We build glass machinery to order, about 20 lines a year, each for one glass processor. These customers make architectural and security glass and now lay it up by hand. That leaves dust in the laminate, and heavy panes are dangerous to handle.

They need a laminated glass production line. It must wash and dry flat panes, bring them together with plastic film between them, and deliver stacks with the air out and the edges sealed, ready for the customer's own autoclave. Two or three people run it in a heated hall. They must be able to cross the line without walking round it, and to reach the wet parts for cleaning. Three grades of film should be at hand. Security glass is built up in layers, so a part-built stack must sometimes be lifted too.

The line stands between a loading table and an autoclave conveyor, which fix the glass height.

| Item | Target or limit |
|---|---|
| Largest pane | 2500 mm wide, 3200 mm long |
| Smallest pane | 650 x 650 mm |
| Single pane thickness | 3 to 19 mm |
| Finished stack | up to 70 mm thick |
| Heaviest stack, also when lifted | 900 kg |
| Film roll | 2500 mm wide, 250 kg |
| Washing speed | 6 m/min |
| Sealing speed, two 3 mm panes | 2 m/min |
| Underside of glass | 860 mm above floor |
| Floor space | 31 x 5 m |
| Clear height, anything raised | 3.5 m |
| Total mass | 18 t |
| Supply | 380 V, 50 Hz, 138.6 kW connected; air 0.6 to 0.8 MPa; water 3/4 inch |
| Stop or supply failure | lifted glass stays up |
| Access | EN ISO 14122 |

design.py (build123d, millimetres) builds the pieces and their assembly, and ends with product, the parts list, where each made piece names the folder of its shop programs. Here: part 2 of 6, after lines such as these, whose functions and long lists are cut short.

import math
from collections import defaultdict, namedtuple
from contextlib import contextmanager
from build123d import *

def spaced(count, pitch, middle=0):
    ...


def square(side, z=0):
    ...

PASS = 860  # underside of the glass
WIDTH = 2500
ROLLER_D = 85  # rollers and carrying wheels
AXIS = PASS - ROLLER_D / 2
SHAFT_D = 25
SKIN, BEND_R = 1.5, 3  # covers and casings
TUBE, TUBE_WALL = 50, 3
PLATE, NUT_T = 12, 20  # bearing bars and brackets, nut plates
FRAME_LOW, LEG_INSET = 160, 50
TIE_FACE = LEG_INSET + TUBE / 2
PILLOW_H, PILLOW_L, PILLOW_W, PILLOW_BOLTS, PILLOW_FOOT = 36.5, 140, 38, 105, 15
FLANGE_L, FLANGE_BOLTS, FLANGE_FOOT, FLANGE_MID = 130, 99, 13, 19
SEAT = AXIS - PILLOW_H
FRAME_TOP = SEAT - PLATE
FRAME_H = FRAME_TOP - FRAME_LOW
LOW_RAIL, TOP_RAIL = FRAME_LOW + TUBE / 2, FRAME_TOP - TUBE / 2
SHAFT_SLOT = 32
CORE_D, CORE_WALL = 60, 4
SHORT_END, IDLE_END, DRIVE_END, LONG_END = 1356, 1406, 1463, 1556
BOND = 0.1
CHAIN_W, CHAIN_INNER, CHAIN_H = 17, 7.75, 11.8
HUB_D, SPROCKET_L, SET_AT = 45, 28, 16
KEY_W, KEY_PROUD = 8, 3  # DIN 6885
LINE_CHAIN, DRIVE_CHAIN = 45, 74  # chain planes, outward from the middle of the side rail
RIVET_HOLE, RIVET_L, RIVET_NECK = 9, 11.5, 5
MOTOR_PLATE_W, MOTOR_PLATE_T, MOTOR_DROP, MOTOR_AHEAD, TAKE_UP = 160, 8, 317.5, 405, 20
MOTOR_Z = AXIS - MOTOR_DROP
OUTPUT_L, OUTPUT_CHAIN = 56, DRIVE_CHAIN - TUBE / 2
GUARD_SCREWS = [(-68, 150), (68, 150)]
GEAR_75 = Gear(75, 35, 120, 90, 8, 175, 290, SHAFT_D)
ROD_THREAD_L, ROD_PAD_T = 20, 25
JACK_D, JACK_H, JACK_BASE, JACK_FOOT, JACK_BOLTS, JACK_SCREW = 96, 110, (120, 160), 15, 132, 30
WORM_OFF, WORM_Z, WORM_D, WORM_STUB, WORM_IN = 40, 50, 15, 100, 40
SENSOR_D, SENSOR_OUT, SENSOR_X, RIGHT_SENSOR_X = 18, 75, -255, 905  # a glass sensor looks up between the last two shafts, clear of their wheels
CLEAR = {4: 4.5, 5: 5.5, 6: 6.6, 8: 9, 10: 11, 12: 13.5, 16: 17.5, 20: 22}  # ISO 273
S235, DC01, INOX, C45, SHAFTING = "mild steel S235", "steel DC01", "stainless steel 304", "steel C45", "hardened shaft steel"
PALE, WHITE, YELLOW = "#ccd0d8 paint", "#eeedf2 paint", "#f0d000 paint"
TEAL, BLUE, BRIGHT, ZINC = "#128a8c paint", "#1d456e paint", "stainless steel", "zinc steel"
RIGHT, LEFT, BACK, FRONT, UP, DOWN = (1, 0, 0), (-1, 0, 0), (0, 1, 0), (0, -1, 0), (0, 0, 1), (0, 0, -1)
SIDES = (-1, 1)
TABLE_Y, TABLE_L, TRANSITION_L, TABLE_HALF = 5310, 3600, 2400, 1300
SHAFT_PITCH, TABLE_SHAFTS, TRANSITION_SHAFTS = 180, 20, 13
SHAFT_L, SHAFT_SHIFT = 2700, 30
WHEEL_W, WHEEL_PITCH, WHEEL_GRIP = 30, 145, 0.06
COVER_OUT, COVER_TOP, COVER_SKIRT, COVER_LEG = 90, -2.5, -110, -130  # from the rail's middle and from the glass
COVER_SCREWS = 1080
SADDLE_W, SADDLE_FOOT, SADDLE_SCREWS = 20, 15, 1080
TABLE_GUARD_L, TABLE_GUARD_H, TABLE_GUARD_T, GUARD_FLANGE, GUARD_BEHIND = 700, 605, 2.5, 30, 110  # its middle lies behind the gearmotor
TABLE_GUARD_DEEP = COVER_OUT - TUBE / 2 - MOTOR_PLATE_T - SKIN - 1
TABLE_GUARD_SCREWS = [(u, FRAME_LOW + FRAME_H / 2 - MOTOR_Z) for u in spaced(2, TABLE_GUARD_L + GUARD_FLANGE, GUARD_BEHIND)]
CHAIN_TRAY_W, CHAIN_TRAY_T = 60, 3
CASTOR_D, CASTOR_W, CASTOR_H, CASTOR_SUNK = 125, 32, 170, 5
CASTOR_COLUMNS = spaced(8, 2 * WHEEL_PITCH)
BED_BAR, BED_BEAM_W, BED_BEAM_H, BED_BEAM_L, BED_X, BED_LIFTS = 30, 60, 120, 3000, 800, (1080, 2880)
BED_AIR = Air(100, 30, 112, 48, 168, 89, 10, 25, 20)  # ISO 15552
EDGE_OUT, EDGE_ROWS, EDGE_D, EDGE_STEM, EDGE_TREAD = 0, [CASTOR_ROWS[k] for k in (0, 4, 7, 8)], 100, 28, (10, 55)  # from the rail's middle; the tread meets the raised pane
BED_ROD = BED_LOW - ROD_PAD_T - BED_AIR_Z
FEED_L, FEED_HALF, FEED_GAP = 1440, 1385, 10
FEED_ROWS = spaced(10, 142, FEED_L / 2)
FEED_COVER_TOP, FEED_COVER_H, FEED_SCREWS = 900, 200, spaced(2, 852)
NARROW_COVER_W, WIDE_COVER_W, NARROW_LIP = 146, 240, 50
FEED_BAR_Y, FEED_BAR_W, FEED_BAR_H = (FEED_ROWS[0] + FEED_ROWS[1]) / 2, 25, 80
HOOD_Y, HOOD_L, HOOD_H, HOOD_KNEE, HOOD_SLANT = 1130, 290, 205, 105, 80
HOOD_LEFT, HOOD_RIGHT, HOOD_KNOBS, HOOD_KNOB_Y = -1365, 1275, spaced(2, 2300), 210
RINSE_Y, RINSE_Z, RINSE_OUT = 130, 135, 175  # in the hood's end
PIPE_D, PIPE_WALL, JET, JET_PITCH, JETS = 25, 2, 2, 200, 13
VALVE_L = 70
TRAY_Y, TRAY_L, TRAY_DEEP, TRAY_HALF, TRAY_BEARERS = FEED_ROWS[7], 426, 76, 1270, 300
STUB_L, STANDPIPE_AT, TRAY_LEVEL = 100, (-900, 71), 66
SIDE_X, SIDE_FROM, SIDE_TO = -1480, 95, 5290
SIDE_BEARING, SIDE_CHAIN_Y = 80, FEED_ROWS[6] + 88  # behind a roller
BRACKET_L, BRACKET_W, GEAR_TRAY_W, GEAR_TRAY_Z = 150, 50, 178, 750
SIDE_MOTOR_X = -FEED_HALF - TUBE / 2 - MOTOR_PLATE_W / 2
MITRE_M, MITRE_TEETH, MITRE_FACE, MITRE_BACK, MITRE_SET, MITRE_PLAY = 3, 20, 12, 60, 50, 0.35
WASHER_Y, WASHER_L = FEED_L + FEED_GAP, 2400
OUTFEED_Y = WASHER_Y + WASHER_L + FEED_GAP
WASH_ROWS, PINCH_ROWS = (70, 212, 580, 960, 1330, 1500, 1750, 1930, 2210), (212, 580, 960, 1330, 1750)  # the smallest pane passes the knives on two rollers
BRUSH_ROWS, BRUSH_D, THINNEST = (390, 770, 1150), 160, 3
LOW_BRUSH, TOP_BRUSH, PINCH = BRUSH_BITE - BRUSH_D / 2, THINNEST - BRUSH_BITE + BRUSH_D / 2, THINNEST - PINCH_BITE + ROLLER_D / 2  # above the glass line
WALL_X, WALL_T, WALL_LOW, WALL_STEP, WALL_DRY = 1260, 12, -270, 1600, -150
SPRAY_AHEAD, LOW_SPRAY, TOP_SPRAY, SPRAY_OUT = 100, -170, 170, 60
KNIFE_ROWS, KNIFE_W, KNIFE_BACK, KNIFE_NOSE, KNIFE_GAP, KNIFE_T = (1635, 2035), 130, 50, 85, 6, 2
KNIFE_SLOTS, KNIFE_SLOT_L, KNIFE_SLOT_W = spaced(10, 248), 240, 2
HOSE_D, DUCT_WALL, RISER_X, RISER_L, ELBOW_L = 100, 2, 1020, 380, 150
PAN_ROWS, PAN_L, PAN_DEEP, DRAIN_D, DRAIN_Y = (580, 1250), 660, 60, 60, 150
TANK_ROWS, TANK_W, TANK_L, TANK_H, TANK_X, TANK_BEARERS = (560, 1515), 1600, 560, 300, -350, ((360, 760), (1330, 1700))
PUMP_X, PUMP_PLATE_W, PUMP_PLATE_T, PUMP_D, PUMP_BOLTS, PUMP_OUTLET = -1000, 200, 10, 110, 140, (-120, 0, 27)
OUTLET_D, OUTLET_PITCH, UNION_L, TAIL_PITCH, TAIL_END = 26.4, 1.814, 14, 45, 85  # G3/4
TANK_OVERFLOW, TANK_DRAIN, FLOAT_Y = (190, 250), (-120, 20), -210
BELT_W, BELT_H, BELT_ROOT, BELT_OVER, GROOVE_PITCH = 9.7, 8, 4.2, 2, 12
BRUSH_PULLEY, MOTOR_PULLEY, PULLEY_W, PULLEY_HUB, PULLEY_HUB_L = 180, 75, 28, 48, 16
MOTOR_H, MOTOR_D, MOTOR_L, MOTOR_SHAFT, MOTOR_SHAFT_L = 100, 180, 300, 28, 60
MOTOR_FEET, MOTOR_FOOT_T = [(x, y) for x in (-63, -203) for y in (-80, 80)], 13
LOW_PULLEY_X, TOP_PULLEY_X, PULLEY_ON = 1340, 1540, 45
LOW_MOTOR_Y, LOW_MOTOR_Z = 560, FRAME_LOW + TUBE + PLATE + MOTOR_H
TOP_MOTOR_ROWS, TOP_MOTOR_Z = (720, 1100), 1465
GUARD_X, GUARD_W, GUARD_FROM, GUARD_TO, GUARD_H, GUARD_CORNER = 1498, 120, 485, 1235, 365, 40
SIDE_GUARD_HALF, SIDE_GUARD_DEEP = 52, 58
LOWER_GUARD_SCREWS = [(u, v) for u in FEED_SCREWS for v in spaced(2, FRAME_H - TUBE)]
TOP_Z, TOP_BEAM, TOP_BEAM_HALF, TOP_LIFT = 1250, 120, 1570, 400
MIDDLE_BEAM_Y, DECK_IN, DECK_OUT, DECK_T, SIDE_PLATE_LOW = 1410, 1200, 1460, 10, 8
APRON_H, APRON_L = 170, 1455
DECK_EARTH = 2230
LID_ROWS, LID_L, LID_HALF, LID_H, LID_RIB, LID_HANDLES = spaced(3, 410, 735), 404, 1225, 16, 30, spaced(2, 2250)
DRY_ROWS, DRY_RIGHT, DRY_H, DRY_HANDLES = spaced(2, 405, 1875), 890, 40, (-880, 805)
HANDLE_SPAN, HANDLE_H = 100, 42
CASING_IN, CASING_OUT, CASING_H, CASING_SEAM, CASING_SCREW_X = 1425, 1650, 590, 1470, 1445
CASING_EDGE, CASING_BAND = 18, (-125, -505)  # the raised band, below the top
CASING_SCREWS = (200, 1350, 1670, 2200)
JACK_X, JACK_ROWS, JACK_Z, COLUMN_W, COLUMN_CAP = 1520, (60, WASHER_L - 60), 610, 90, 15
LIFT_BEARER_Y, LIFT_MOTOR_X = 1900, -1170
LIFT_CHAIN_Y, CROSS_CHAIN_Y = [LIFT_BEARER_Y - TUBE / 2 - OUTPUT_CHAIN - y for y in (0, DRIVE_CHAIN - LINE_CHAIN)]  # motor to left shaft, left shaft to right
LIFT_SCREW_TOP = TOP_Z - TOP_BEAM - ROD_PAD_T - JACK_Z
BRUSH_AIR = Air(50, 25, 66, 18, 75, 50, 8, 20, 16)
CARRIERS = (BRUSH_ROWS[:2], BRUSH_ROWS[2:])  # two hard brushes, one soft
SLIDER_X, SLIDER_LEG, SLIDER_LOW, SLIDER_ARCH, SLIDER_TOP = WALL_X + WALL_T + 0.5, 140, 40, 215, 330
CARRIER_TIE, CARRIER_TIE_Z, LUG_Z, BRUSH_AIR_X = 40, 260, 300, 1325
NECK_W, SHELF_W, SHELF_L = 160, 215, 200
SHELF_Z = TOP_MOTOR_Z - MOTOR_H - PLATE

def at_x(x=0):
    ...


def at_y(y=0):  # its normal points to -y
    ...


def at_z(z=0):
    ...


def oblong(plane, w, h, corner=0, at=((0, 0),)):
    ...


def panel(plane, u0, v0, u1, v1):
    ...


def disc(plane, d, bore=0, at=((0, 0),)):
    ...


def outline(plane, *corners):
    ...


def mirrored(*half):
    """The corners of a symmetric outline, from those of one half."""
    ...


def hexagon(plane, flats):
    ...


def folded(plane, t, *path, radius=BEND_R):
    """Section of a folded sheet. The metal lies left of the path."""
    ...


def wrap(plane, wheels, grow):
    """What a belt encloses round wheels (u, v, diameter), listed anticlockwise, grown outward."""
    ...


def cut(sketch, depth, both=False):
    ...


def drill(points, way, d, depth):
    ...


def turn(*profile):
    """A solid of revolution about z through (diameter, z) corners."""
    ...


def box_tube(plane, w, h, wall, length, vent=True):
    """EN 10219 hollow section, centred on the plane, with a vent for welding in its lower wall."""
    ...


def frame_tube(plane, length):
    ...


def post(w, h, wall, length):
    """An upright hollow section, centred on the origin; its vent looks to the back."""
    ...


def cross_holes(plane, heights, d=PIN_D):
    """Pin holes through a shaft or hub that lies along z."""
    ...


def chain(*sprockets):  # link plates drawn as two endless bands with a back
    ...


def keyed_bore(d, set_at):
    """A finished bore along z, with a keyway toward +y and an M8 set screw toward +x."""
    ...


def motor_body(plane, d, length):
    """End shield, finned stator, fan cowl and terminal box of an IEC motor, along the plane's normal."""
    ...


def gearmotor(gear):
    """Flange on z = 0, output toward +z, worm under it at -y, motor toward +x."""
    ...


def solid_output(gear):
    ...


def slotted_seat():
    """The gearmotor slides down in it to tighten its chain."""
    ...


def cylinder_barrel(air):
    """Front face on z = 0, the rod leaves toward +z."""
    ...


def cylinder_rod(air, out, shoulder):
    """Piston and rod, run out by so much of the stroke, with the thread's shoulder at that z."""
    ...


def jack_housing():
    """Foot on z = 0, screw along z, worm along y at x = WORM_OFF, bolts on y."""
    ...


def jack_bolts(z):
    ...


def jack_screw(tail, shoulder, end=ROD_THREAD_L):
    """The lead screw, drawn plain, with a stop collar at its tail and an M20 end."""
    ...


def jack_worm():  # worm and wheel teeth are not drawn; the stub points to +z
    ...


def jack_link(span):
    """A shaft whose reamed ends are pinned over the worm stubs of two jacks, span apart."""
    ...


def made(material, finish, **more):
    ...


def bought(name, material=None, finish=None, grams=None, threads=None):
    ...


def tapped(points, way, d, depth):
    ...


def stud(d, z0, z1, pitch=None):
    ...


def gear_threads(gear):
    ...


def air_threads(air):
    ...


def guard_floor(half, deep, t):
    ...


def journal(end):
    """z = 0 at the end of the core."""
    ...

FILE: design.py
@made(INOX, BRIGHT)
def make_long_journal():
    with BuildPart() as piece:
        journal(LONG_END)
    return piece.part


# --- Wheel tables


def shaft_slots(plane, rows, top, depth):
    """Slots that open downward and end round, over shafts at that height."""
    cut(oblong(plane, SHAFT_SLOT, 300, at=[(y, top - 150) for y in rows]), depth)
    cut(disc(plane, SHAFT_SLOT, at=[(y, top) for y in rows]), depth)


def table_rail(length, screws):
    frame_tube(at_y(), length)
    for s in SIDES:
        drill([(s * TUBE / 2, y, 0) for y in screws], (-s, 0, 0), RIVET_HOLE, TUBE_WALL)


def table_cover(length, shafts, screws, pitch=SHAFT_PITCH):  # its top keeps the chain on the sprockets
    inner = -TUBE / 2 - SKIN
    extrude(folded(at_y(), SKIN, (COVER_OUT, COVER_SKIRT), (COVER_OUT, COVER_TOP), (inner, COVER_TOP), (inner, COVER_LEG)), length / 2 - 1, both=True)
    rows = spaced(shafts, pitch)
    shaft_slots(at_x(inner), rows, AXIS - PASS, SKIN)
    for s in SIDES:
        cut(panel(at_x(inner), s * rows[-1], COVER_LEG, s * length / 2, FRAME_TOP + 3 - PASS), SKIN)  # over the ties
    drill([(inner, y, TOP_RAIL - PASS) for y in screws], RIGHT, CLEAR[6], SKIN)


def edge_cover(middle):
    """A cover on the right of the positioning table, with holes for the stems of the edge wheels."""
    table_cover(TABLE_L / 2, TABLE_SHAFTS // 2, spaced(2, COVER_SCREWS))
    drill([(EDGE_OUT, y - middle, COVER_TOP) for y in EDGE_ROWS if abs(y - middle) < TABLE_L / 4], DOWN, EDGE_STEM + 2, SKIN)


def chain_tray(length):  # it shuts the chain's cover from below
    extrude(panel(at_y(), 0, 0, CHAIN_TRAY_W, CHAIN_TRAY_T), -length)


def saddle_strip(shafts, screws):
    rows, rise = spaced(shafts, SHAFT_PITCH), AXIS - FRAME_TOP
    extrude(panel(at_x(), rows[0] - 35, 0, rows[-1] + 35, SADDLE_FOOT), SADDLE_W / 2, both=True)
    extrude(oblong(at_x(), 70, rise, at=[(y, rise / 2) for y in rows]), SADDLE_W / 2, both=True)
    cut(disc(at_x(), SHAFT_D + 0.6, at=[(y, rise) for y in rows]), SADDLE_W, both=True)
    drill([(0, y, SADDLE_FOOT) for y in screws], DOWN, CLEAR[6], SADDLE_FOOT)


def either_bay(pitch):
    """Screw places in a table's rail, whose middle lies a little off that of the half table, one way or the other."""
    return [y + off for y in spaced(2, pitch) for off in spaced(2, LEG_INSET)]


@made(S235, PALE)
def make_table_tie():
    with BuildPart() as piece:
        frame_tube(at_x(), 2 * TABLE_HALF - TUBE)
    return piece.part


@made(S235, PALE)
def make_table_rail():
    with BuildPart() as piece:
        table_rail(bay(TABLE_L, 2), either_bay(COVER_SCREWS))
    return piece.part


@made(S235, PALE)
def make_transition_rail():
    with BuildPart() as piece:
        table_rail(bay(TRANSITION_L, 1), spaced(2, COVER_SCREWS + SHAFT_PITCH))
    return piece.part


@made(S235, PALE)
def make_table_middle_rail():
    with BuildPart() as piece:
        frame_tube(at_y(), bay(TABLE_L, 2))
        drill([(0, y, TUBE / 2) for y in either_bay(SADDLE_SCREWS)], DOWN, RIVET_HOLE, TUBE_WALL)
    return piece.part


@made(S235, PALE)
def make_transition_middle_rail():
    with BuildPart() as piece:
        frame_tube(at_y(), bay(TRANSITION_L, 1))
        drill([(0, y, TUBE / 2) for y in spaced(2, SADDLE_SCREWS + SHAFT_PITCH)], DOWN, RIVET_HOLE, TUBE_WALL)
    return piece.part


@made(S235, PALE)
def make_table_bearing_bar():
    with BuildPart() as piece:
        bearing_bar(TABLE_L, spaced(TABLE_SHAFTS, SHAFT_PITCH, TABLE_L / 2))
    return piece.part


@made(S235, PALE)
def make_edge_bearing_bar():
    with BuildPart() as piece:
        bearing_bar(TABLE_L, spaced(TABLE_SHAFTS, SHAFT_PITCH, TABLE_L / 2))
        drill([(EDGE_OUT, y - TABLE_L / 2, PLATE / 2) for y in EDGE_ROWS], DOWN, 12, PLATE)
    return piece.part


@made(S235, PALE)
def make_table_chain_tray():
    with BuildPart() as piece:
        chain_tray(TABLE_L - TABLE_GUARD_L + GUARD_BEHIND)
    return piece.part


@made(S235, PALE)
def make_transition_chain_tray():
    with BuildPart() as piece:
        chain_tray(TRANSITION_L - TABLE_GUARD_L + GUARD_BEHIND)
    return piece.part


@made(S235, PALE)
def make_transition_bearing_bar():
    with BuildPart() as piece:
        bearing_bar(TRANSITION_L, spaced(TRANSITION_SHAFTS, SHAFT_PITCH, TRANSITION_L / 2))
    return piece.part


@made("acetal (POM)", "black plastic")
def make_table_saddle():
    with BuildPart() as piece:
        saddle_strip(TABLE_SHAFTS // 2, spaced(2, SADDLE_SCREWS))
    return piece.part


@made("acetal (POM)", "black plastic")
def make_transition_saddle():
    with BuildPart() as piece:
        saddle_strip(TRANSITION_SHAFTS, spaced(2, SADDLE_SCREWS + SHAFT_PITCH))
    return piece.part


@made(INOX, BRIGHT)
def make_table_cover():
    with BuildPart() as piece:
        table_cover(TABLE_L / 2, TABLE_SHAFTS // 2, spaced(2, COVER_SCREWS))
    return piece.part


@made(INOX, BRIGHT)
def make_front_edge_cover():
    with BuildPart() as piece:
        edge_cover(TABLE_L / 4)
    return piece.part


@made(INOX, BRIGHT)
def make_rear_edge_cover():
    with BuildPart() as piece:
        edge_cover(3 * TABLE_L / 4)
    return piece.part


@made(INOX, BRIGHT)
def make_transition_cover():
    with BuildPart() as piece:
        table_cover(TRANSITION_L, TRANSITION_SHAFTS, spaced(2, COVER_SCREWS + SHAFT_PITCH))
    return piece.part


@made(DC01, PALE)
def make_table_guard():
    with BuildPart() as piece:
        half = TABLE_GUARD_L / 2
        extrude(folded(at_y(), TABLE_GUARD_T, *mirrored((-half - GUARD_FLANGE, 0), (-half, 0), (-half, TABLE_GUARD_DEEP - TABLE_GUARD_T))), -TABLE_GUARD_H)
        drill([(s * (half + GUARD_FLANGE / 2), FRAME_H / 2, 0) for s in SIDES], UP, CLEAR[6], TABLE_GUARD_T)
    return piece.part


@made(DC01, PALE)
def make_table_guard_floor():
    with BuildPart() as piece:
        guard_floor(TABLE_GUARD_L / 2 + TABLE_GUARD_T, TABLE_GUARD_DEEP, TABLE_GUARD_T)
    return piece.part


@made(S235, PALE)
def make_drive_plate():  # it carries the gearmotor and is the back of the guard
    with BuildPart() as piece:
        extrude(oblong(at_z(), TABLE_GUARD_L + 2 * GUARD_FLANGE, FRAME_H, at=[(GUARD_BEHIND, FRAME_LOW + FRAME_H / 2 - MOTOR_Z)]), MOTOR_PLATE_T)
        slotted_seat()
        cut(disc(at_z(), 6, at=TABLE_GUARD_SCREWS), MOTOR_PLATE_T)
    return piece.part


@made(SHAFTING, "bright steel")
def make_wheel_shaft():
    with BuildPart() as piece:
        extrude(disc(at_z(), SHAFT_D), SHAFT_L / 2, both=True)
    return piece.part


@made(SHAFTING, "bright steel")
def make_head_shaft():  # the last shaft, which the long chain wraps
    with BuildPart() as piece:
        extrude(disc(at_z(), SHAFT_D), SHAFT_L / 2, both=True)
        cross_holes(at_x(), [TABLE_HALF + x - SET_AT - SHAFT_SHIFT for x in (LINE_CHAIN, DRIVE_CHAIN)])
    return piece.part


@bought("conveyor wheel 85 x 30, non-marking tread, bore 25 with steel tolerance ring", "PA6", "#f4553a plastic", 170)
def make_carrying_wheel():  # hub, tread and ring drawn as one
    with BuildPart() as piece:
        extrude(disc(at_z(), ROLLER_D, SHAFT_D - WHEEL_GRIP), WHEEL_W / 2, both=True)
    return piece.part


@bought("roller chain 08B-1, simplex, 554 pitches", "steel", "blackened steel", 4900)
def make_table_chain():
    with BuildPart() as piece:
        chain(*[(y, 0) for y in spaced(2, (TABLE_SHAFTS - 1) * SHAFT_PITCH)])
    return piece.part


@bought("roller chain 08B-1, simplex, 356 pitches", "steel", "blackened steel", 3150)
def make_transition_chain():
    with BuildPart() as piece:
        chain(*[(y, 0) for y in spaced(2, (TRANSITION_SHAFTS - 1) * SHAFT_PITCH)])
    return piece.part


@bought("swivel stem castor 125, blue polyamide wheel, stem M12", "PA6", "#1346a8 plastic", 600, stud(12, 0, -15))
def make_castor():  # wheel and fork drawn as one
    with BuildPart() as piece:
        axle = CASTOR_H - CASTOR_D / 2
        extrude(disc(at_y(), CASTOR_D, at=[(0, axle)]), CASTOR_W / 2, both=True)
        chamfer(piece.edges().filter_by(GeomType.CIRCLE), 5)
        extrude(disc(at_y(), 16, at=[(0, axle)]), CASTOR_W / 2 + 4, both=True)
        for y in (-CASTOR_W / 2 - 3, CASTOR_W / 2 + 6):
            extrude(outline(at_y(y), *mirrored((28, 20), (12, axle + 14))), 3)
        extrude(oblong(at_z(), 56, CASTOR_W + 12), 20)
        extrude(disc(at_z(), 12), -15)
    return piece.part


@bought("edge guide wheel 100, polyurethane, on a stem M12", "steel", "#f08a24 plastic", 1200, stud(12, 0, 0.5 - PLATE))
def make_edge_wheel():  # wheel and stem drawn as one
    with BuildPart() as piece:
        low, high = [PASS - SEAT + z for z in EDGE_TREAD]
        turn((0, 0.5 - PLATE), (12, 0.5 - PLATE), (12, 0), (EDGE_STEM, 0), (EDGE_STEM, low), (EDGE_D, low), (EDGE_D, high), (EDGE_D - 8, high + 4), (0, high + 4))
    return piece.part


@made(S235, PALE)
def make_castor_bar():
    with BuildPart() as piece:
        extrude(oblong(at_x(), BED_BAR, BED_BAR), CASTOR_COLUMNS[-1] + 40, both=True)
        drill([(x, 0, BED_BAR / 2) for x in CASTOR_COLUMNS], DOWN, 12, BED_BAR)
    return piece.part


@made(S235, PALE)
def make_bed_beam():
    with BuildPart() as piece:
        box_tube(at_y(), BED_BEAM_W, BED_BEAM_H, TUBE_WALL, BED_BEAM_L, vent=False)
    return piece.part


@made(S235, PALE)
def make_rod_pad():
    with BuildPart() as piece:
        extrude(oblong(at_z(), TUBE, 80, 5), ROD_PAD_T)
        drill([(0, 0, 0)], UP, 20, ROD_PAD_T)
    return piece.part


@made(S235, PALE)
def make_bed_cylinder_plate():
    with BuildPart() as piece:
        extrude(oblong(at_z(), 130, 130, 8), PLATE)
        drill(square(BED_AIR.bolts), UP, CLEAR[BED_AIR.bolt], PLATE)
    return piece.part


BED_CYLINDER = "ISO 15552 air cylinder 100 x 30, extended rod, 4712 N at 6 bar"


@bought(BED_CYLINDER, "aluminium", "anodised aluminium", 3000, air_threads(BED_AIR))
def make_bed_cylinder():
    with BuildPart() as piece:
        cylinder_barrel(BED_AIR)
    return piece.part


@bought(BED_CYLINDER, C45, "chrome", 1200, stud(BED_AIR.thread, BED_ROD, BED_ROD + ROD_THREAD_L))
def make_bed_cylinder_rod():
    with BuildPart() as piece:
        cylinder_rod(BED_AIR, 0, BED_ROD)
    return piece.part


# --- Infeed and outfeed


def jets(middle=0):
    drill([(0, 0, z) for z in spaced(JETS, JET_PITCH, middle)], RIGHT, JET, PIPE_D)

HOOD_PATH = [(HOOD_L, 60), (HOOD_L, HOOD_H), (HOOD_SLANT, HOOD_H), (0, HOOD_KNEE), (0, 0)]


@made(S235, PALE)
def make_wide_tie():
    with BuildPart() as piece:
        frame_tube(at_x(), 2 * FEED_HALF - TUBE)
    return piece.part


@made(S235, PALE)
def make_feed_rail():
    with BuildPart() as piece:
        table_rail(bay(FEED_L, 1), FEED_SCREWS)
    return piece.part


@made(S235, PALE)
def make_feed_bearing_bar():
    with BuildPart() as piece:
        bearing_bar(FEED_L, FEED_ROWS)
    return piece.part


@made(INOX, BRIGHT)
def make_feed_bar():
    with BuildPart() as piece:
        box_tube(at_x(), FEED_BAR_W, FEED_BAR_H, 2, 2 * FEED_HALF - TUBE, vent=False)
    return piece.part


@made("rubber NBR", "#06cdb0 rubber")
def make_roller_covering():
    with BuildPart() as piece:
        extrude(disc(at_z(), ROLLER_D, CORE_D + BOND), WIDTH / 2, both=True)
    return piece.part


@made(INOX, BRIGHT)
def make_narrow_cover():
    with BuildPart() as piece:
        extrude(folded(at_y(), SKIN, (0, -FEED_COVER_H), (0, 0), (-NARROW_COVER_W, 0), (-NARROW_COVER_W, -NARROW_LIP)), FEED_L / 2, both=True)
        drill([(0, y, TOP_RAIL - FEED_COVER_TOP) for y in FEED_SCREWS], LEFT, CLEAR[6], SKIN)
    return piece.part


@made(INOX, BRIGHT)
def make_wide_cover():
    with BuildPart() as piece:
        low = TOP_RAIL - 15 - FEED_COVER_TOP
        extrude(folded(at_y(), SKIN, (0, low), (0, 0), (-WIDE_COVER_W, 0), (-WIDE_COVER_W, -FEED_COVER_H)), FEED_L / 2, both=True)
        rows = [y - FEED_L / 2 for y in FEED_ROWS]
        shaft_slots(at_x(), rows, AXIS - FEED_COVER_TOP, -SKIN)
        cut(oblong(at_x(), FEED_BAR_W + 4, 300, at=[(FEED_BAR_Y - FEED_L / 2, FRAME_TOP + FEED_BAR_H + 2 - FEED_COVER_TOP - 150)]), -SKIN)
        for s in SIDES:
            cut(panel(at_x(), s * rows[-1], low, s * FEED_L / 2, FRAME_TOP + 3 - FEED_COVER_TOP), -SKIN)  # over the ties
        drill([(0, y, TOP_RAIL - FEED_COVER_TOP) for y in FEED_SCREWS], LEFT, CLEAR[6], SKIN)
    return piece.part


@made(INOX, BRIGHT)
def make_narrow_cover_end():
    with BuildPart() as piece:
        extrude(oblong(at_y(), NARROW_COVER_W, FEED_COVER_H, BEND_R + SKIN), SKIN / 2, both=True)
    return piece.part


@made(INOX, BRIGHT)
def make_wide_cover_end():
    with BuildPart() as piece:
        extrude(oblong(at_y(), WIDE_COVER_W, FEED_COVER_H, BEND_R + SKIN), SKIN / 2, both=True)
    return piece.part


@made(INOX, BRIGHT)
def make_entry_hood():
    with BuildPart() as piece:
        extrude(folded(at_x(), SKIN, *HOOD_PATH), (HOOD_RIGHT - HOOD_LEFT) / 2, both=True)
        drill([(x, HOOD_KNOB_Y, HOOD_H) for x in HOOD_KNOBS], DOWN, CLEAR[6], SKIN)
    return piece.part


@made(INOX, BRIGHT)
def make_entry_hood_end():
    with BuildPart() as piece:
        extrude(outline(at_x(), (HOOD_L, 0), *HOOD_PATH[1:]), SKIN)
        drill([(0, RINSE_Y, RINSE_Z)], RIGHT, PIPE_D + 0.4, SKIN)
    return piece.part


@made(INOX, BRIGHT)
def make_rinse_pipe():
    with BuildPart() as piece:
        extrude(disc(at_z(HOOD_LEFT - RINSE_OUT), PIPE_D, PIPE_D - 2 * PIPE_WALL), HOOD_RIGHT - HOOD_LEFT + RINSE_OUT + 20)
        jets()
    return piece.part


@bought("push-in cleaning plug for tube 25 x 2", "rubber EPDM", "black rubber", 12)
def make_pipe_plug():
    with BuildPart() as piece:
        turn((0, -15), (PIPE_D - 2 * PIPE_WALL + 0.5, -15), (PIPE_D - 2 * PIPE_WALL + 0.5, 0), (PIPE_D + 3, 0), (PIPE_D + 3, 8), (0, 8))
    return piece.part


@bought("angle ball valve 3/4 inch, solder end 25, with lever and hose tail", "brass", "brass", 420)
def make_water_valve():
    with BuildPart() as piece:
        extrude(hexagon(at_z(-15), 34), VALVE_L + 30)
        extrude(disc(at_x(), 20, at=[(0, VALVE_L)]), -60)  # hose tail
        extrude(disc(at_x(), 16, at=[(0, 22)]), 45)  # spindle
        extrude(panel(at_x(45), -10, 10, 10, 110), 4)  # lever
        cut(disc(at_z(), PIPE_D + BOND), -15)
        cut(disc(at_z(), 18), VALVE_L + 8)
        drill([(0, 0, VALVE_L)], LEFT, 14, 60)
    return piece.part


@bought("mushroom knob 32, M6 insert", "bakelite", "black plastic", 20, tapped([(0, 0, 0)], UP, 6, 12))
def make_hood_knob():
    with BuildPart() as piece:
        turn((0, 0), (18, 0), (14, 18), (32, 24), (32, 31), (18, 36), (0, 36))
        drill([(0, 0, 0)], UP, 6, 12)
    return piece.part


@made(INOX, BRIGHT)
def make_rinse_tray():  # three rollers dip into it
    with BuildPart() as piece:
        extrude(folded(at_x(), SKIN, *mirrored((-TRAY_L / 2, TRAY_DEEP), (-TRAY_L / 2, 0))), TRAY_HALF, both=True)
        drill([(*STANDPIPE_AT, 0)], UP, PIPE_D + 0.2, SKIN)
    return piece.part


@made(INOX, BRIGHT)
def make_drain_stub():
    with BuildPart() as piece:
        extrude(disc(at_z(), PIPE_D, PIPE_D - 2 * PIPE_WALL), STUB_L)
    return piece.part


@made(S235, PALE)
def make_tray_bearer():
    with BuildPart() as piece:
        frame_tube(at_x(), 2 * FEED_HALF)
    return piece.part


@made(INOX, BRIGHT)
def make_rinse_tray_end():
    with BuildPart() as piece:
        extrude(oblong(at_x(), TRAY_L, TRAY_DEEP, BEND_R + SKIN), SKIN / 2, both=True)
    return piece.part


# --- Side shaft


@made(S235, PALE)
def make_side_bracket():
    with BuildPart() as piece:
        extrude(panel(at_z(), -FEED_HALF - TUBE / 2 - SIDE_X, -BRACKET_W / 2, -FEED_HALF - TUBE / 2 - SIDE_X - BRACKET_L, BRACKET_W / 2), -PLATE)
        drill([(x, 0, 0) for x in spaced(2, PILLOW_BOLTS)], DOWN, 10, PLATE)
    return piece.part


def gear_tray(start, end):  # it shuts the gears' cover from below
    extrude(panel(at_z(), 0, start, -GEAR_TRAY_W, end), CHAIN_TRAY_T)


@made(S235, PALE)
def make_infeed_gear_tray():
    with BuildPart() as piece:
        gear_tray(2, FEED_L)
    return piece.part


@made(S235, PALE)
def make_washer_gear_tray():
    with BuildPart() as piece:
        gear_tray(TOP_BEAM, WASHER_L - TOP_BEAM)
    return piece.part


@made(S235, PALE)
def make_outfeed_gear_tray():
    with BuildPart() as piece:
        gear_tray(0, FEED_L - 2)
        cut(panel(at_z(), 0, SIDE_CHAIN_Y - OUTPUT_CHAIN - 1, -MOTOR_PLATE_W - 1, SIDE_CHAIN_Y + CHAIN_W), CHAIN_TRAY_T)  # round the motor plate and the chain
    return piece.part


@made(SHAFTING, "bright steel")
def make_side_shaft():
    with BuildPart() as piece:
        extrude(disc(at_z(), SHAFT_D), SIDE_TO - SIDE_FROM)
        cross_holes(at_x(), [OUTFEED_Y + SIDE_CHAIN_Y - SET_AT - SIDE_FROM])
    return piece.part


@bought("straight mitre gear, module 3, 20 teeth, hardened, bore 25, set screw M8", C45, "steel", 450, tapped([(HUB_D / 2, 0, MITRE_SET)], LEFT, 8, 10))
def make_mitre_gear():  # the apex of the pitch cone is the origin; each flank is two flats that meet at the pitch line
    with BuildPart() as piece:
        radius = MITRE_M * MITRE_TEETH / 2
        toe = 1 - MITRE_FACE / (radius * math.sqrt(2))
        tip, root = [(radius + k * MITRE_M / math.sqrt(2), radius - k * MITRE_M / math.sqrt(2)) for k in (0.95, -1.25)]
        turn((0, toe * root[1]), (2 * toe * root[0], toe * root[1]), (2 * toe * tip[0], toe * tip[1]), (2 * tip[0], tip[1]), (HUB_D, 2 * radius - HUB_D / 2), (HUB_D, MITRE_BACK), (0, MITRE_BACK))
        half = [math.pi * MITRE_M / 4 + MITRE_PLAY / 2 + k * MITRE_M * math.tan(math.radians(angle)) for k, angle in ((-1.25, 16), (0, 20), (1.3, 24))]
        flank = [((radius + k * MITRE_M / math.sqrt(2)) / (z := radius - k * MITRE_M / math.sqrt(2)), w / z) for k, w in zip((-1.25, 0, 1.3), half)]
        gap = loft([outline(at_z(z), *[(u * z, -v * z) for u, v in flank], *[(u * z, v * z) for u, v in reversed(flank)]) for z in (15, 36)], ruled=True, mode=Mode.PRIVATE)
        with PolarLocations(0, MITRE_TEETH):
            add(gap, mode=Mode.SUBTRACT)
        cut(disc(at_z(), SHAFT_D), MITRE_BACK)
        drill([(0, 0, MITRE_SET)], RIGHT, 8, HUB_D)
    return piece.part


@bought("roller chain 08B-1, simplex, 65 pitches, nickel-plated", "steel", "nickel", 580)
def make_side_chain():
    with BuildPart() as piece:
        chain((0, 0), (SIDE_MOTOR_X - SIDE_X, MOTOR_DROP))
    return piece.part


@made(INOX, BRIGHT)
def make_side_chain_guard():
    with BuildPart() as piece:
        extrude(folded(at_y(FRAME_LOW - MOTOR_Z), SKIN, *mirrored((-MOTOR_PLATE_W / 2, 0), (-SIDE_GUARD_HALF, 0), (-SIDE_GUARD_HALF, SIDE_GUARD_DEEP))), FRAME_LOW + 2 - GEAR_TRAY_Z)
        cut(disc(at_z(), CLEAR[6], at=GUARD_SCREWS), SKIN)
    return piece.part


@made(INOX, BRIGHT)
def make_side_guard_floor():
    with BuildPart() as piece:
        guard_floor(SIDE_GUARD_HALF + SKIN, SIDE_GUARD_DEEP + SKIN, SKIN)
    return piece.part


# --- Washer base


def wet_wall(pipes):
    extrude(outline(at_x(), (TIE_FACE, WALL_LOW), (WALL_STEP, WALL_LOW), (WALL_STEP, WALL_DRY), (WASHER_L - TIE_FACE, WALL_DRY), (WASHER_L - TIE_FACE, 0), (TIE_FACE, 0)), WALL_T / 2, both=True)
    for rows, z in ((WASH_ROWS[1:], AXIS - PASS), (BRUSH_ROWS, LOW_BRUSH)):
        cut(oblong(at_x(), SHAFT_SLOT, 200, at=[(y, z + 100) for y in rows]), WALL_T, both=True)
        cut(disc(at_x(), SHAFT_SLOT, at=[(y, z) for y in rows]), WALL_T, both=True)
    cut(panel(at_x(), 0, AXIS - PASS - SHAFT_SLOT / 2, WASH_ROWS[0] + SHAFT_SLOT / 2, 0), WALL_T, both=True)
    cut(disc(at_x(), 12, at=[(v, LOW_BRUSH) for y in BRUSH_ROWS for v in spaced(2, FLANGE_BOLTS, y)]), WALL_T, both=True)
    if pipes:
        cut(disc(at_x(), PIPE_D + 0.4, at=[(y - SPRAY_AHEAD, LOW_SPRAY) for y in BRUSH_ROWS]), WALL_T, both=True)


@made(S235, PALE)
def make_washer_rail():
    with BuildPart() as piece:
        table_rail(bay(WASHER_L, 2), FEED_SCREWS)
    return piece.part


@made(DC01, PALE)
def make_lower_belt_guard():
    with BuildPart() as piece:
        extrude(oblong(at_z(), bay(WASHER_L, 2), FRAME_H - 10, 8), SKIN)
        cut(disc(at_z(), CLEAR[6], at=LOWER_GUARD_SCREWS), SKIN)
    return piece.part


@made(S235, PALE)
def make_washer_bearing_bar():
    with BuildPart() as piece:
        bearing_bar(WASHER_L, WASH_ROWS)
    return piece.part


@made(INOX, BRIGHT)
def make_left_wet_wall():
    with BuildPart() as piece:
        wet_wall(pipes=True)
    return piece.part


@made(INOX, BRIGHT)
def make_right_wet_wall():
    with BuildPart() as piece:
        wet_wall(pipes=False)
    return piece.part


@made(INOX, BRIGHT)
def make_catch_pan():
    with BuildPart() as piece:
        extrude(folded(at_x(), SKIN, *mirrored((-PAN_L / 2, PAN_DEEP), (-PAN_L / 2, 0))), WALL_X, both=True)
        drill([(0, DRAIN_Y, 0)], UP, DRAIN_D, SKIN)
    return piece.part


@made(INOX, BRIGHT)
def make_spray_pipe():  # the right wall closes its end
    with BuildPart() as piece:
        extrude(disc(at_z(WALL_X), PIPE_D, PIPE_D - 2 * PIPE_WALL), -2 * WALL_X - SPRAY_OUT)
        jets()
    return piece.part

@made(INOX, BRIGHT)
def make_knife_back():
    with BuildPart() as piece:
        extrude(folded(at_x(), KNIFE_T, *mirrored((KNIFE_W / 2, 0), (KNIFE_W / 2, KNIFE_BACK))), WALL_X, both=True)
        drill([(RISER_X, 0, KNIFE_BACK)], DOWN, HOSE_D - 2 * DUCT_WALL, KNIFE_T)
    return piece.part


@made(INOX, BRIGHT)
def make_knife_nose():  # its slots blow against the travel
    with BuildPart() as piece:
        extrude(folded(at_x(), KNIFE_T, *mirrored((-KNIFE_W / 2, KNIFE_NOSE), (-KNIFE_W / 2, KNIFE_W / 2), (0, 0))), WALL_X, both=True)
        flank = Plane((0, -16, 16), x_dir=RIGHT, z_dir=(0, 1, 1))
        cut(oblong(flank, KNIFE_SLOT_L, KNIFE_SLOT_W, at=[(x, 0) for x in KNIFE_SLOTS]), 2 * KNIFE_T, both=True)
    return piece.part


def mitred_duct(length):
    extrude(disc(at_z(), HOSE_D, HOSE_D - 2 * DUCT_WALL), length + HOSE_D)
    split(bisect_by=Plane((0, 0, length), z_dir=(-1, 0, -1)))


@made(INOX, BRIGHT)
def make_knife_riser():
    with BuildPart() as piece:
        mitred_duct(RISER_L)
    return piece.part


@made(INOX, BRIGHT)
def make_knife_elbow():
    with BuildPart() as piece:
        mitred_duct(ELBOW_L)
    return piece.part


@bought("spiral-wound brush coil 160 x 2500, bore 60, hard nylon", "PA6", "black plastic", 9000)
def make_hard_brush():
    with BuildPart() as piece:
        extrude(disc(at_z(), BRUSH_D, CORE_D + BOND), WIDTH / 2, both=True)
    return piece.part


@bought("spiral-wound brush coil 160 x 2500, bore 60, soft nylon", "PA6", "white plastic", 8000)
def make_soft_brush():
    with BuildPart() as piece:
        extrude(disc(at_z(), BRUSH_D, CORE_D + BOND), WIDTH / 2, both=True)
    return piece.part


PULLEY_SET = PULLEY_W / 2 + PULLEY_HUB_L / 2


def pulley(pitch, bore):
    rim, floor, half = pitch + 2 * BELT_OVER, pitch + 2 * BELT_OVER - 2 * BELT_H, PULLEY_W / 2
    grooves = [(d, z + w / 2) for z in spaced(2, GROOVE_PITCH) for d, w in ((rim, -BELT_W - 0.2), (floor - 2, 0.5 - BELT_ROOT), (floor - 2, BELT_ROOT - 0.5), (rim, BELT_W + 0.2))]
    turn((0, -half), (rim, -half), *grooves, (rim, half), (PULLEY_HUB, half), (PULLEY_HUB, half + PULLEY_HUB_L), (0, half + PULLEY_HUB_L))
    keyed_bore(bore, PULLEY_SET)
    drill([(0, 0, PULLEY_SET)], RIGHT, 8, PULLEY_HUB)


def v_belt(*wheels):
    path = wrap(at_z(), wheels, BELT_OVER).face().outer_wire()
    run = path.edges().filter_by(GeomType.LINE)[0]
    inward = Vector(0, 0, 1).cross(run % 0.5)
    inward *= math.copysign(1, inward.dot(path.center(CenterOf.BOUNDING_BOX) - run @ 0.5))
    section = outline(Plane(run @ 0, x_dir=inward, z_dir=run % 0), (0, -BELT_W / 2), (BELT_H, -BELT_ROOT / 2), (BELT_H, BELT_ROOT / 2), (0, BELT_W / 2))
    sweep(section, path)


@bought("V-belt pulley SPZ 180, two grooves, bore 25, set screw M8", "cast iron", "blackened steel", 2800, tapped([(PULLEY_HUB / 2, 0, PULLEY_SET)], LEFT, 8, 11.5))
def make_brush_pulley():
    with BuildPart() as piece:
        pulley(BRUSH_PULLEY, SHAFT_D)
    return piece.part


@bought("V-belt pulley SPZ 75, two grooves, bore 28, keyway 8, set screw M8", "cast iron", "blackened steel", 800, tapped([(PULLEY_HUB / 2, 0, PULLEY_SET)], LEFT, 8, 10))
def make_motor_pulley():
    with BuildPart() as piece:
        pulley(MOTOR_PULLEY, MOTOR_SHAFT)
    return piece.part


@bought("link V-belt SPZ, 1840 long", "TPU", "black plastic", 150)
def make_lower_belt():
    with BuildPart() as piece:
        v_belt((LOW_MOTOR_Y - BRUSH_ROWS[0], LOW_MOTOR_Z - PASS - LOW_BRUSH, MOTOR_PULLEY), (BRUSH_ROWS[1] - BRUSH_ROWS[0], 0, BRUSH_PULLEY), (0, 0, BRUSH_PULLEY))
    return piece.part


@bought("link V-belt SPZ, 1900 long", "TPU", "black plastic", 155)
def make_third_brush_belt():
    with BuildPart() as piece:
        v_belt((LOW_MOTOR_Y - BRUSH_ROWS[2], LOW_MOTOR_Z - PASS - LOW_BRUSH, MOTOR_PULLEY), (0, 0, BRUSH_PULLEY))
    return piece.part


@bought("link V-belt SPZ, 1980 long", "TPU", "black plastic", 160)
def make_hard_brush_belt():
    with BuildPart() as piece:
        v_belt((0, 0, BRUSH_PULLEY), (BRUSH_ROWS[1] - BRUSH_ROWS[0], 0, BRUSH_PULLEY), (TOP_MOTOR_ROWS[0] - BRUSH_ROWS[0], TOP_MOTOR_Z - PASS - TOP_BRUSH, MOTOR_PULLEY))
    return piece.part


@bought("link V-belt SPZ, 1460 long", "TPU", "black plastic", 120)
def make_soft_brush_belt():
    with BuildPart() as piece:
        v_belt((0, 0, BRUSH_PULLEY), (TOP_MOTOR_ROWS[1] - BRUSH_ROWS[2], TOP_MOTOR_Z - PASS - TOP_BRUSH, MOTOR_PULLEY))
    return piece.part


BRUSH_MOTOR = "IEC foot motor 100L B3, 2.2 kW, 1430 rpm, 380 V 5 A"


@bought(BRUSH_MOTOR, "aluminium", TEAL, 20000)
def make_brush_motor():  # the shaft's shoulder is the origin, the shaft points to +x
    with BuildPart() as piece:
        motor_body(Plane((-1, 0, 0), x_dir=FRONT, z_dir=LEFT), MOTOR_D, MOTOR_L)
        for s in SIDES:
            extrude(panel(at_z(-MOTOR_H), -221, s * 45, -45, s * 97), MOTOR_FOOT_T)
            extrude(panel(at_z(-MOTOR_H), -221, s * 45, -45, s * 60), MOTOR_H / 2)
        cut(disc(at_z(-MOTOR_H), 12, at=MOTOR_FEET), MOTOR_FOOT_T)
        cut(disc(at_x(), MOTOR_SHAFT + 0.2), 20 - MOTOR_L)
    return piece.part


@bought(BRUSH_MOTOR, C45, "steel", 1650)
def make_brush_motor_shaft():
    with BuildPart() as piece:
        extrude(disc(at_x(MOTOR_SHAFT_L), MOTOR_SHAFT), 21 - MOTOR_L - MOTOR_SHAFT_L)
        extrude(panel(at_x(5), 0, -KEY_W / 2, MOTOR_SHAFT / 2 + KEY_PROUD, KEY_W / 2), MOTOR_SHAFT_L - 10)
    return piece.part


@made(S235, PALE)
def make_lower_motor_plate():
    with BuildPart() as piece:
        extrude(panel(at_z(), -240, TANK_BEARERS[0][0] - LOW_MOTOR_Y - 15, -25, TANK_BEARERS[0][1] - LOW_MOTOR_Y + 15), -PLATE)
        cut(disc(at_z(), 10, at=MOTOR_FEET), -PLATE)
    return piece.part


@made(INOX, BRIGHT)
def make_tank_shell():
    with BuildPart() as piece:
        extrude(folded(at_x(), KNIFE_T, *mirrored((-TANK_L / 2, TANK_H), (-TANK_L / 2, 0))), TANK_W / 2, both=True)
    return piece.part


@made(INOX, BRIGHT)
def make_tank_end():
    with BuildPart() as piece:
        extrude(oblong(at_x(), TANK_L, TANK_H, BEND_R + KNIFE_T), KNIFE_T / 2, both=True)
    return piece.part


@made(INOX, BRIGHT)
def make_tank_outlet_end():
    with BuildPart() as piece:
        extrude(oblong(at_x(), TANK_L, TANK_H, BEND_R + KNIFE_T), KNIFE_T / 2, both=True)
        cut(disc(at_x(), PIPE_D + 0.4, at=[(y, z - TANK_H / 2) for y, z in (TANK_OVERFLOW, TANK_DRAIN)]), KNIFE_T, both=True)
    return piece.part


@made(INOX, BRIGHT)
def make_pump_plate():
    with BuildPart() as piece:
        extrude(oblong(at_z(), PUMP_PLATE_W, TANK_L + 10, 4), PUMP_PLATE_T)
        drill([(0, 0, 0)], UP, PUMP_D + 4, PUMP_PLATE_T)
        drill([(0, y, 0) for y in spaced(2, PUMP_BOLTS)], UP, 8, PUMP_PLATE_T)
        drill([(0, FLOAT_Y, 0)], UP, SENSOR_D, PUMP_PLATE_T)
    return piece.part


@bought("upright float valve, stem M18 x 1, push-in inlet 12", "PP", "white plastic", 90, stud(SENSOR_D, -PUMP_PLATE_T, 5, 1))
def make_float_valve():
    with BuildPart() as piece:
        turn((0, 5), (SENSOR_D, 5), (SENSOR_D, -PUMP_PLATE_T), (30, -PUMP_PLATE_T), (30, -45), (70, -45), (70, -115), (0, -115))
    return piece.part


def outlet_thread(male, start, end):
    return [{"male": male, "d": OUTLET_D, "pitch": OUTLET_PITCH, "from": list(start), "to": list(end)}]


def hose_manifold(ways):
    """z = 0 at the mouth of the pump's outlet."""
    tails, middle = [(0, y) for y in spaced(ways, TAIL_PITCH)], TAIL_END - 50
    extrude(hexagon(at_z(-UNION_L), 36), UNION_L + 6)
    for wall, mode in ((0, Mode.ADD), (PIPE_WALL, Mode.SUBTRACT)):
        extrude(disc(at_z(), PIPE_D - 2 * wall), middle, mode=mode)
        extrude(oblong(at_y(), 36 - 2 * wall, 36 - 2 * wall, at=[(0, middle)]), ways * TAIL_PITCH / 2 - wall, both=True, mode=mode)
        extrude(disc(at_z(middle), PIPE_D - 2 * wall, at=tails), TAIL_END - middle, mode=mode)
    cut(disc(at_z(), OUTLET_D), -UNION_L)


@bought("hose manifold, union G3/4 with gasket, four hose tails 25", INOX, BRIGHT, 750, outlet_thread(False, (0, 0, -UNION_L), (0, 0, 0)))
def make_wash_manifold():
    with BuildPart() as piece:
        hose_manifold(4)
    return piece.part


@bought("hose manifold, union G3/4 with gasket, two hose tails 25", INOX, BRIGHT, 450, outlet_thread(False, (0, 0, -UNION_L), (0, 0, 0)))
def make_rinse_manifold():
    with BuildPart() as piece:
        hose_manifold(2)
    return piece.part


@bought("submersible centrifugal pump with strainer, 0.75 kW 380 V 1.9 A, 100 l/min", INOX, BRIGHT, 11000, outlet_thread(True, PUMP_OUTLET, Vector(PUMP_OUTLET) + (UNION_L + 4, 0, 0)))
def make_pump():
    with BuildPart() as piece:
        turn((0, -290), (PUMP_D, -290), (PUMP_D, -220), (PUMP_D - 14, -210), (PUMP_D - 14, 0), (PUMP_BOLTS + 26, 0), (PUMP_BOLTS + 26, 10), (80, 10), (80, 42), (0, 42))
        extrude(disc(at_x(), OUTLET_D, at=[PUMP_OUTLET[1:]]), PUMP_OUTLET[0])
        drill([(0, y, 0) for y in spaced(2, PUMP_BOLTS)], UP, CLEAR[8], 10)
    return piece.part


# --- Lift of the washer's top

COLUMN_H = JACK_Z - COLUMN_CAP - FRAME_LOW


@made(S235, PALE)
def make_lift_column():
    with BuildPart() as piece:
        post(COLUMN_W, COLUMN_W, 4, COLUMN_H)
    return piece.part


@made(S235, PALE)
def make_lift_column_web():
    with BuildPart() as piece:
        extrude(oblong(at_y(), JACK_X - COLUMN_W / 2 - FEED_HALF - TUBE / 2, COLUMN_H - 60), MOTOR_PLATE_T / 2, both=True)
    return piece.part


@made(S235, PALE)
def make_lift_column_sole():
    with BuildPart() as piece:
        extrude(oblong(at_z(), COLUMN_W, COLUMN_W, 6), NUT_T)
        drill([(0, 0, 0)], UP, 16, NUT_T)
    return piece.part


@made(S235, PALE)
def make_lift_column_cap():
    with BuildPart() as piece:
        extrude(oblong(at_z(), *JACK_BASE, 6), -COLUMN_CAP)
        drill([(0, 0, 0)], DOWN, JACK_SCREW + 16, COLUMN_CAP)
        drill(jack_bolts(0), DOWN, 12, COLUMN_CAP)
    return piece.part


LIFT_JACK = "worm gearbox screw jack 25 kN, 6:1, self-locking lead screw Tr30x6, stroke 400"


@bought(LIFT_JACK, "cast iron", PALE, 6500)
def make_lift_jack():
    with BuildPart() as piece:
        jack_housing()
    return piece.part


@bought(LIFT_JACK, C45, "steel", 600)
def make_lift_jack_worm():
    with BuildPart() as piece:
        jack_worm()
    return piece.part


@bought(LIFT_JACK, C45, "steel", 4600, stud(20, LIFT_SCREW_TOP, LIFT_SCREW_TOP + ROD_THREAD_L))
def make_lift_jack_screw():
    with BuildPart() as piece:
        jack_screw(TOP_LIFT, LIFT_SCREW_TOP)
    return piece.part


@made(SHAFTING, "bright steel")
def make_lift_shaft():
    with BuildPart() as piece:
        jack_link(JACK_ROWS[1] - JACK_ROWS[0])
        cross_holes(at_x(), [y + SET_AT - WASHER_L / 2 for y in (LIFT_CHAIN_Y, CROSS_CHAIN_Y)])
    return piece.part


LIFT_DRIVE = "worm gear motor size 75, 7.5:1, 1.1 kW 380 V 2.7 A, 187 rpm, 50 N m, with encoder and geared limit switch"


@bought(LIFT_DRIVE, "aluminium", BLUE, 22000, gear_threads(GEAR_75))
def make_lift_gearmotor():
    with BuildPart() as piece:
        gearmotor(GEAR_75)
    return piece.part


@bought(LIFT_DRIVE, C45, "steel", 800)
def make_lift_output():
    with BuildPart() as piece:
        solid_output(GEAR_75)
    return piece.part


@bought("roller chain 08B-1, simplex, 70 pitches", "steel", "blackened steel", 620)
def make_lift_chain():
    with BuildPart() as piece:
        chain((WORM_OFF - JACK_X, 0), (LIFT_MOTOR_X, MOTOR_Z - JACK_Z - WORM_Z))
    return piece.part


@bought("roller chain 08B-1, simplex, 494 pitches", "steel", "blackened steel", 4400)
def make_lift_cross_chain():
    with BuildPart() as piece:
        chain(*[(s * JACK_X + WORM_OFF, 0) for s in SIDES])
    return piece.part


# --- Washer top

DECK_LOW = TOP_Z - DECK_T - PASS


def middle_of(rows):
    return (rows[0] + rows[-1]) / 2


def side_plate(pipes):
    extrude(panel(at_x(), TOP_BEAM, SIDE_PLATE_LOW, WASHER_L - TOP_BEAM, DECK_LOW), WALL_T / 2, both=True)
    shaft_slots(at_x(-WALL_T), PINCH_ROWS, PINCH, 2 * WALL_T)
    shaft_slots(at_x(-WALL_T), BRUSH_ROWS, TOP_BRUSH + BRUSH_AIR.stroke, 2 * WALL_T)
    cut(disc(at_x(), 12, at=[(v, PINCH) for y in PINCH_ROWS for v in spaced(2, FLANGE_BOLTS, y)]), WALL_T, both=True)
    guides = [(middle_of(rows), CARRIER_TIE_Z + BRUSH_AIR.stroke / 2) for rows in CARRIERS]
    cut(oblong(at_x(), CARRIER_TIE + 0.8, CARRIER_TIE + BRUSH_AIR.stroke + 4, at=guides), WALL_T, both=True)  # they guide the carriers' ties
    if pipes:
        cut(disc(at_x(), PIPE_D + 0.4, at=[(y - SPRAY_AHEAD, TOP_SPRAY) for y in BRUSH_ROWS]), WALL_T, both=True)


def deck(necks):
    """x = 0 on the row of cylinders."""
    extrude(panel(at_z(), DECK_IN - BRUSH_AIR_X, TOP_BEAM, DECK_OUT - BRUSH_AIR_X, WASHER_L - TOP_BEAM), DECK_T / 2, both=True)
    cut(panel(at_z(), DECK_IN - BRUSH_AIR_X, MIDDLE_BEAM_Y - TOP_BEAM / 2, WALL_X - BRUSH_AIR_X, MIDDLE_BEAM_Y + TOP_BEAM / 2), DECK_T, both=True)
    cut(disc(at_z(), BRUSH_AIR.rod + 6, at=[(0, y) for y in BRUSH_ROWS]), DECK_T, both=True)
    cut(disc(at_z(), CLEAR[8], at=[(u, y + v) for y in BRUSH_ROWS for u, v, _ in square(BRUSH_AIR.bolts)]), DECK_T, both=True)
    cut(disc(at_z(), 6, at=[(CASING_SCREW_X - BRUSH_AIR_X, y) for y in CASING_SCREWS]), DECK_T, both=True)
    if not necks:
        cut(disc(at_z(), 6, at=[(0, DECK_EARTH)]), DECK_T, both=True)
    else:
        cut(oblong(at_z(), PLATE + 2, NECK_W + 2, at=[(SLIDER_X + PLATE / 2 - BRUSH_AIR_X, y) for y in TOP_MOTOR_ROWS]), DECK_T, both=True)


def slider(rows, motor=None):
    """y = 0 at the first brush, z = 0 on the glass line."""
    brushes = [y - rows[0] for y in rows]
    extrude(oblong(at_x(), SLIDER_LEG, SLIDER_TOP - SLIDER_LOW, at=[(y, (SLIDER_TOP + SLIDER_LOW) / 2) for y in brushes]), PLATE / 2, both=True)
    extrude(panel(at_x(), -SLIDER_LEG / 2, SLIDER_ARCH, brushes[-1] + SLIDER_LEG / 2, SLIDER_TOP), PLATE / 2, both=True)
    if motor:
        extrude(panel(at_x(), motor - rows[0] - NECK_W / 2, SLIDER_ARCH, motor - rows[0] + NECK_W / 2, SHELF_Z - PASS), PLATE / 2, both=True)
    cut(disc(at_x(), 12, at=[(v, TOP_BRUSH) for y in brushes for v in spaced(2, FLANGE_BOLTS, y)]), PLATE, both=True)
    shaft_slots(at_x(-PLATE), brushes, TOP_BRUSH, 2 * PLATE)


def lid(left, right, high, handles, rib=0):
    extrude(folded(at_x(left), SKIN, *mirrored((LID_L / 2, -rib), (LID_L / 2, high))), right - left)
    cut(disc(at_z(high), CLEAR[6], at=handles), -SKIN)
    if rib:  # between the decks its edges reach further down
        cut(oblong(at_z(), 2 * (LID_HALF - DECK_IN + 5), 2 * LID_L, at=[(left, 0), (right, 0)]), -rib)

CASING_PATH = [(-CASING_EDGE, -CASING_H), (-CASING_EDGE, CASING_BAND[1] - CASING_EDGE), (0, CASING_BAND[1]), (0, CASING_BAND[0]),
               (-CASING_EDGE, CASING_BAND[0] + CASING_EDGE), (-CASING_EDGE, SKIN), (CASING_IN - CASING_OUT, SKIN)]


def casing(length, screws):
    extrude(folded(at_y(), SKIN, *CASING_PATH), length / 2, both=True)
    cut(disc(at_z(), CLEAR[6], at=[(CASING_SCREW_X - CASING_OUT, y) for y in screws]), SKIN)


def casing_end():
    extrude(outline(at_y(), *CASING_PATH[:-1], (DECK_OUT - CASING_OUT, SKIN), (DECK_OUT - CASING_OUT, -CASING_H)), SKIN / 2, both=True)

GUARD_L = GUARD_TO - GUARD_FROM
GUARD_PATH = mirrored((GUARD_L / 2, 0), (GUARD_L / 2, GUARD_H - GUARD_CORNER), (GUARD_L / 2 - GUARD_CORNER, GUARD_H))


@made(S235, WHITE)
def make_top_end_beam():
    with BuildPart() as piece:
        box_tube(at_x(), TOP_BEAM, TOP_BEAM, 5, 2 * TOP_BEAM_HALF, vent=False)
    return piece.part


@made(S235, WHITE)
def make_top_middle_beam():
    with BuildPart() as piece:
        box_tube(at_x(), TOP_BEAM, TOP_BEAM, 5, 2 * WALL_X)
    return piece.part


@made(INOX, BRIGHT)
def make_left_side_plate():
    with BuildPart() as piece:
        side_plate(pipes=True)
    return piece.part


@made(INOX, BRIGHT)
def make_right_side_plate():
    with BuildPart() as piece:
        side_plate(pipes=False)
    return piece.part


@made(S235, WHITE)
def make_left_deck():
    with BuildPart() as piece:
        deck(necks=False)
    return piece.part


@made(S235, WHITE)
def make_right_deck():
    with BuildPart() as piece:
        deck(necks=True)
    return piece.part


@made(INOX, BRIGHT)
def make_apron():
    with BuildPart() as piece:
        extrude(folded(at_x(), SKIN, (50, 0), (2, 0), (2, -APRON_H), (25, -APRON_H)), APRON_L / 2, both=True)
    return piece.part


@made(S235, WHITE)
def make_hard_brush_slider():
    with BuildPart() as piece:
        slider(CARRIERS[0])
    return piece.part


@made(S235, WHITE)
def make_hard_motor_slider():
    with BuildPart() as piece:
        slider(CARRIERS[0], TOP_MOTOR_ROWS[0])
    return piece.part


@made(S235, WHITE)
def make_soft_brush_slider():
    with BuildPart() as piece:
        slider(CARRIERS[1])
    return piece.part


@made(S235, WHITE)
def make_soft_motor_slider():
    with BuildPart() as piece:
        slider(CARRIERS[1], TOP_MOTOR_ROWS[1])
    return piece.part


@made(INOX, BRIGHT)
def make_carrier_tie():
    with BuildPart() as piece:
        box_tube(at_x(), CARRIER_TIE, CARRIER_TIE, 4, 2 * SLIDER_X)
    return piece.part


@made(S235, WHITE)
def make_slider_lug():
    with BuildPart() as piece:
        extrude(panel(at_z(), SLIDER_X + PLATE - BRUSH_AIR_X, -17, 22, 17), ROD_THREAD_L)
        drill([(0, 0, 0)], UP, BRUSH_AIR.thread, ROD_THREAD_L)
    return piece.part


@made(S235, WHITE)
def make_motor_shelf():
    with BuildPart() as piece:
        extrude(panel(at_z(), -25 - SHELF_W, -SHELF_L / 2, -25, SHELF_L / 2), -PLATE)
        cut(disc(at_z(), 10, at=MOTOR_FEET), -PLATE)
    return piece.part


BRUSH_CYLINDER = "ISO 21287 compact air cylinder 50 x 25, extended rod, 990 N pull at 6 bar"
BRUSH_ROD = TOP_Z - PASS - LUG_Z - ROD_THREAD_L


@bought(BRUSH_CYLINDER, "aluminium", "anodised aluminium", 450, air_threads(BRUSH_AIR))
def make_brush_cylinder():
    with BuildPart() as piece:
        cylinder_barrel(BRUSH_AIR)
    return piece.part


@bought(BRUSH_CYLINDER, C45, "chrome", 300, stud(BRUSH_AIR.thread, BRUSH_ROD, BRUSH_ROD + ROD_THREAD_L))
def make_brush_cylinder_rod():
    with BuildPart() as piece:
        cylinder_rod(BRUSH_AIR, BRUSH_AIR.stroke, BRUSH_ROD)
    return piece.part


@made(INOX, BRIGHT)
def make_wet_lid():
    with BuildPart() as piece:
        lid(-LID_HALF, LID_HALF, LID_H, [(x, y) for x in LID_HANDLES for y in spaced(2, HANDLE_SPAN)], LID_RIB)
    return piece.part


@made(INOX, BRIGHT)
def make_dry_lid():
    with BuildPart() as piece:
        lid(-LID_HALF, DRY_RIGHT, DRY_H, [(x, 0) for x in spaced(2, HANDLE_SPAN, DRY_HANDLES[0])] + [(DRY_HANDLES[1], y) for y in spaced(2, HANDLE_SPAN)])
    return piece.part


@made(S235, WHITE)
def make_duct_deck():
    with BuildPart() as piece:
        extrude(panel(at_z(), DRY_RIGHT - 30 - RISER_X, MIDDLE_BEAM_Y + TOP_BEAM / 2 - KNIFE_ROWS[0], DECK_IN - RISER_X, WASHER_L - TOP_BEAM - KNIFE_ROWS[0]), -DECK_T)
        drill([(0, y - KNIFE_ROWS[0], 0) for y in KNIFE_ROWS], DOWN, HOSE_D + 4, DECK_T)
    return piece.part


@bought("bridge handle, holes 100 apart, M6 inserts", "PA6", "black plastic", 55, tapped([(x, 0, 0) for x in spaced(2, HANDLE_SPAN)], UP, 6, 12))
def make_lid_handle():
    with BuildPart() as piece:
        extrude(folded(at_y(), 14, *mirrored((HANDLE_SPAN / 2 + 7, 0), (HANDLE_SPAN / 2 + 7, HANDLE_H)), radius=14), 10, both=True)
        drill([(x, 0, 0) for x in spaced(2, HANDLE_SPAN)], UP, 6, 12)
    return piece.part


@made(INOX, BRIGHT)
def make_left_front_casing():
    with BuildPart() as piece:
        casing(CASING_SEAM, [CASING_SEAM / 2 - y for y in CASING_SCREWS[:2]])
    return piece.part


@made(INOX, BRIGHT)
def make_right_front_casing():
    with BuildPart() as piece:
        casing(CASING_SEAM, [y - CASING_SEAM / 2 for y in CASING_SCREWS[:2]])
        cut(oblong(at_z(), 60, GUARD_L - 16, at=[(TOP_PULLEY_X - CASING_OUT, GUARD_FROM + GUARD_L / 2 - CASING_SEAM / 2)]), SKIN)  # for the belts
    return piece.part


@made(INOX, BRIGHT)
def make_rear_casing():
    with BuildPart() as piece:
        casing(WASHER_L - CASING_SEAM, [y - (WASHER_L + CASING_SEAM) / 2 for y in CASING_SCREWS[2:]])
    return piece.part


@made(INOX, BRIGHT)
def make_right_casing_end():
    with BuildPart() as piece:
        casing_end()
    return piece.part
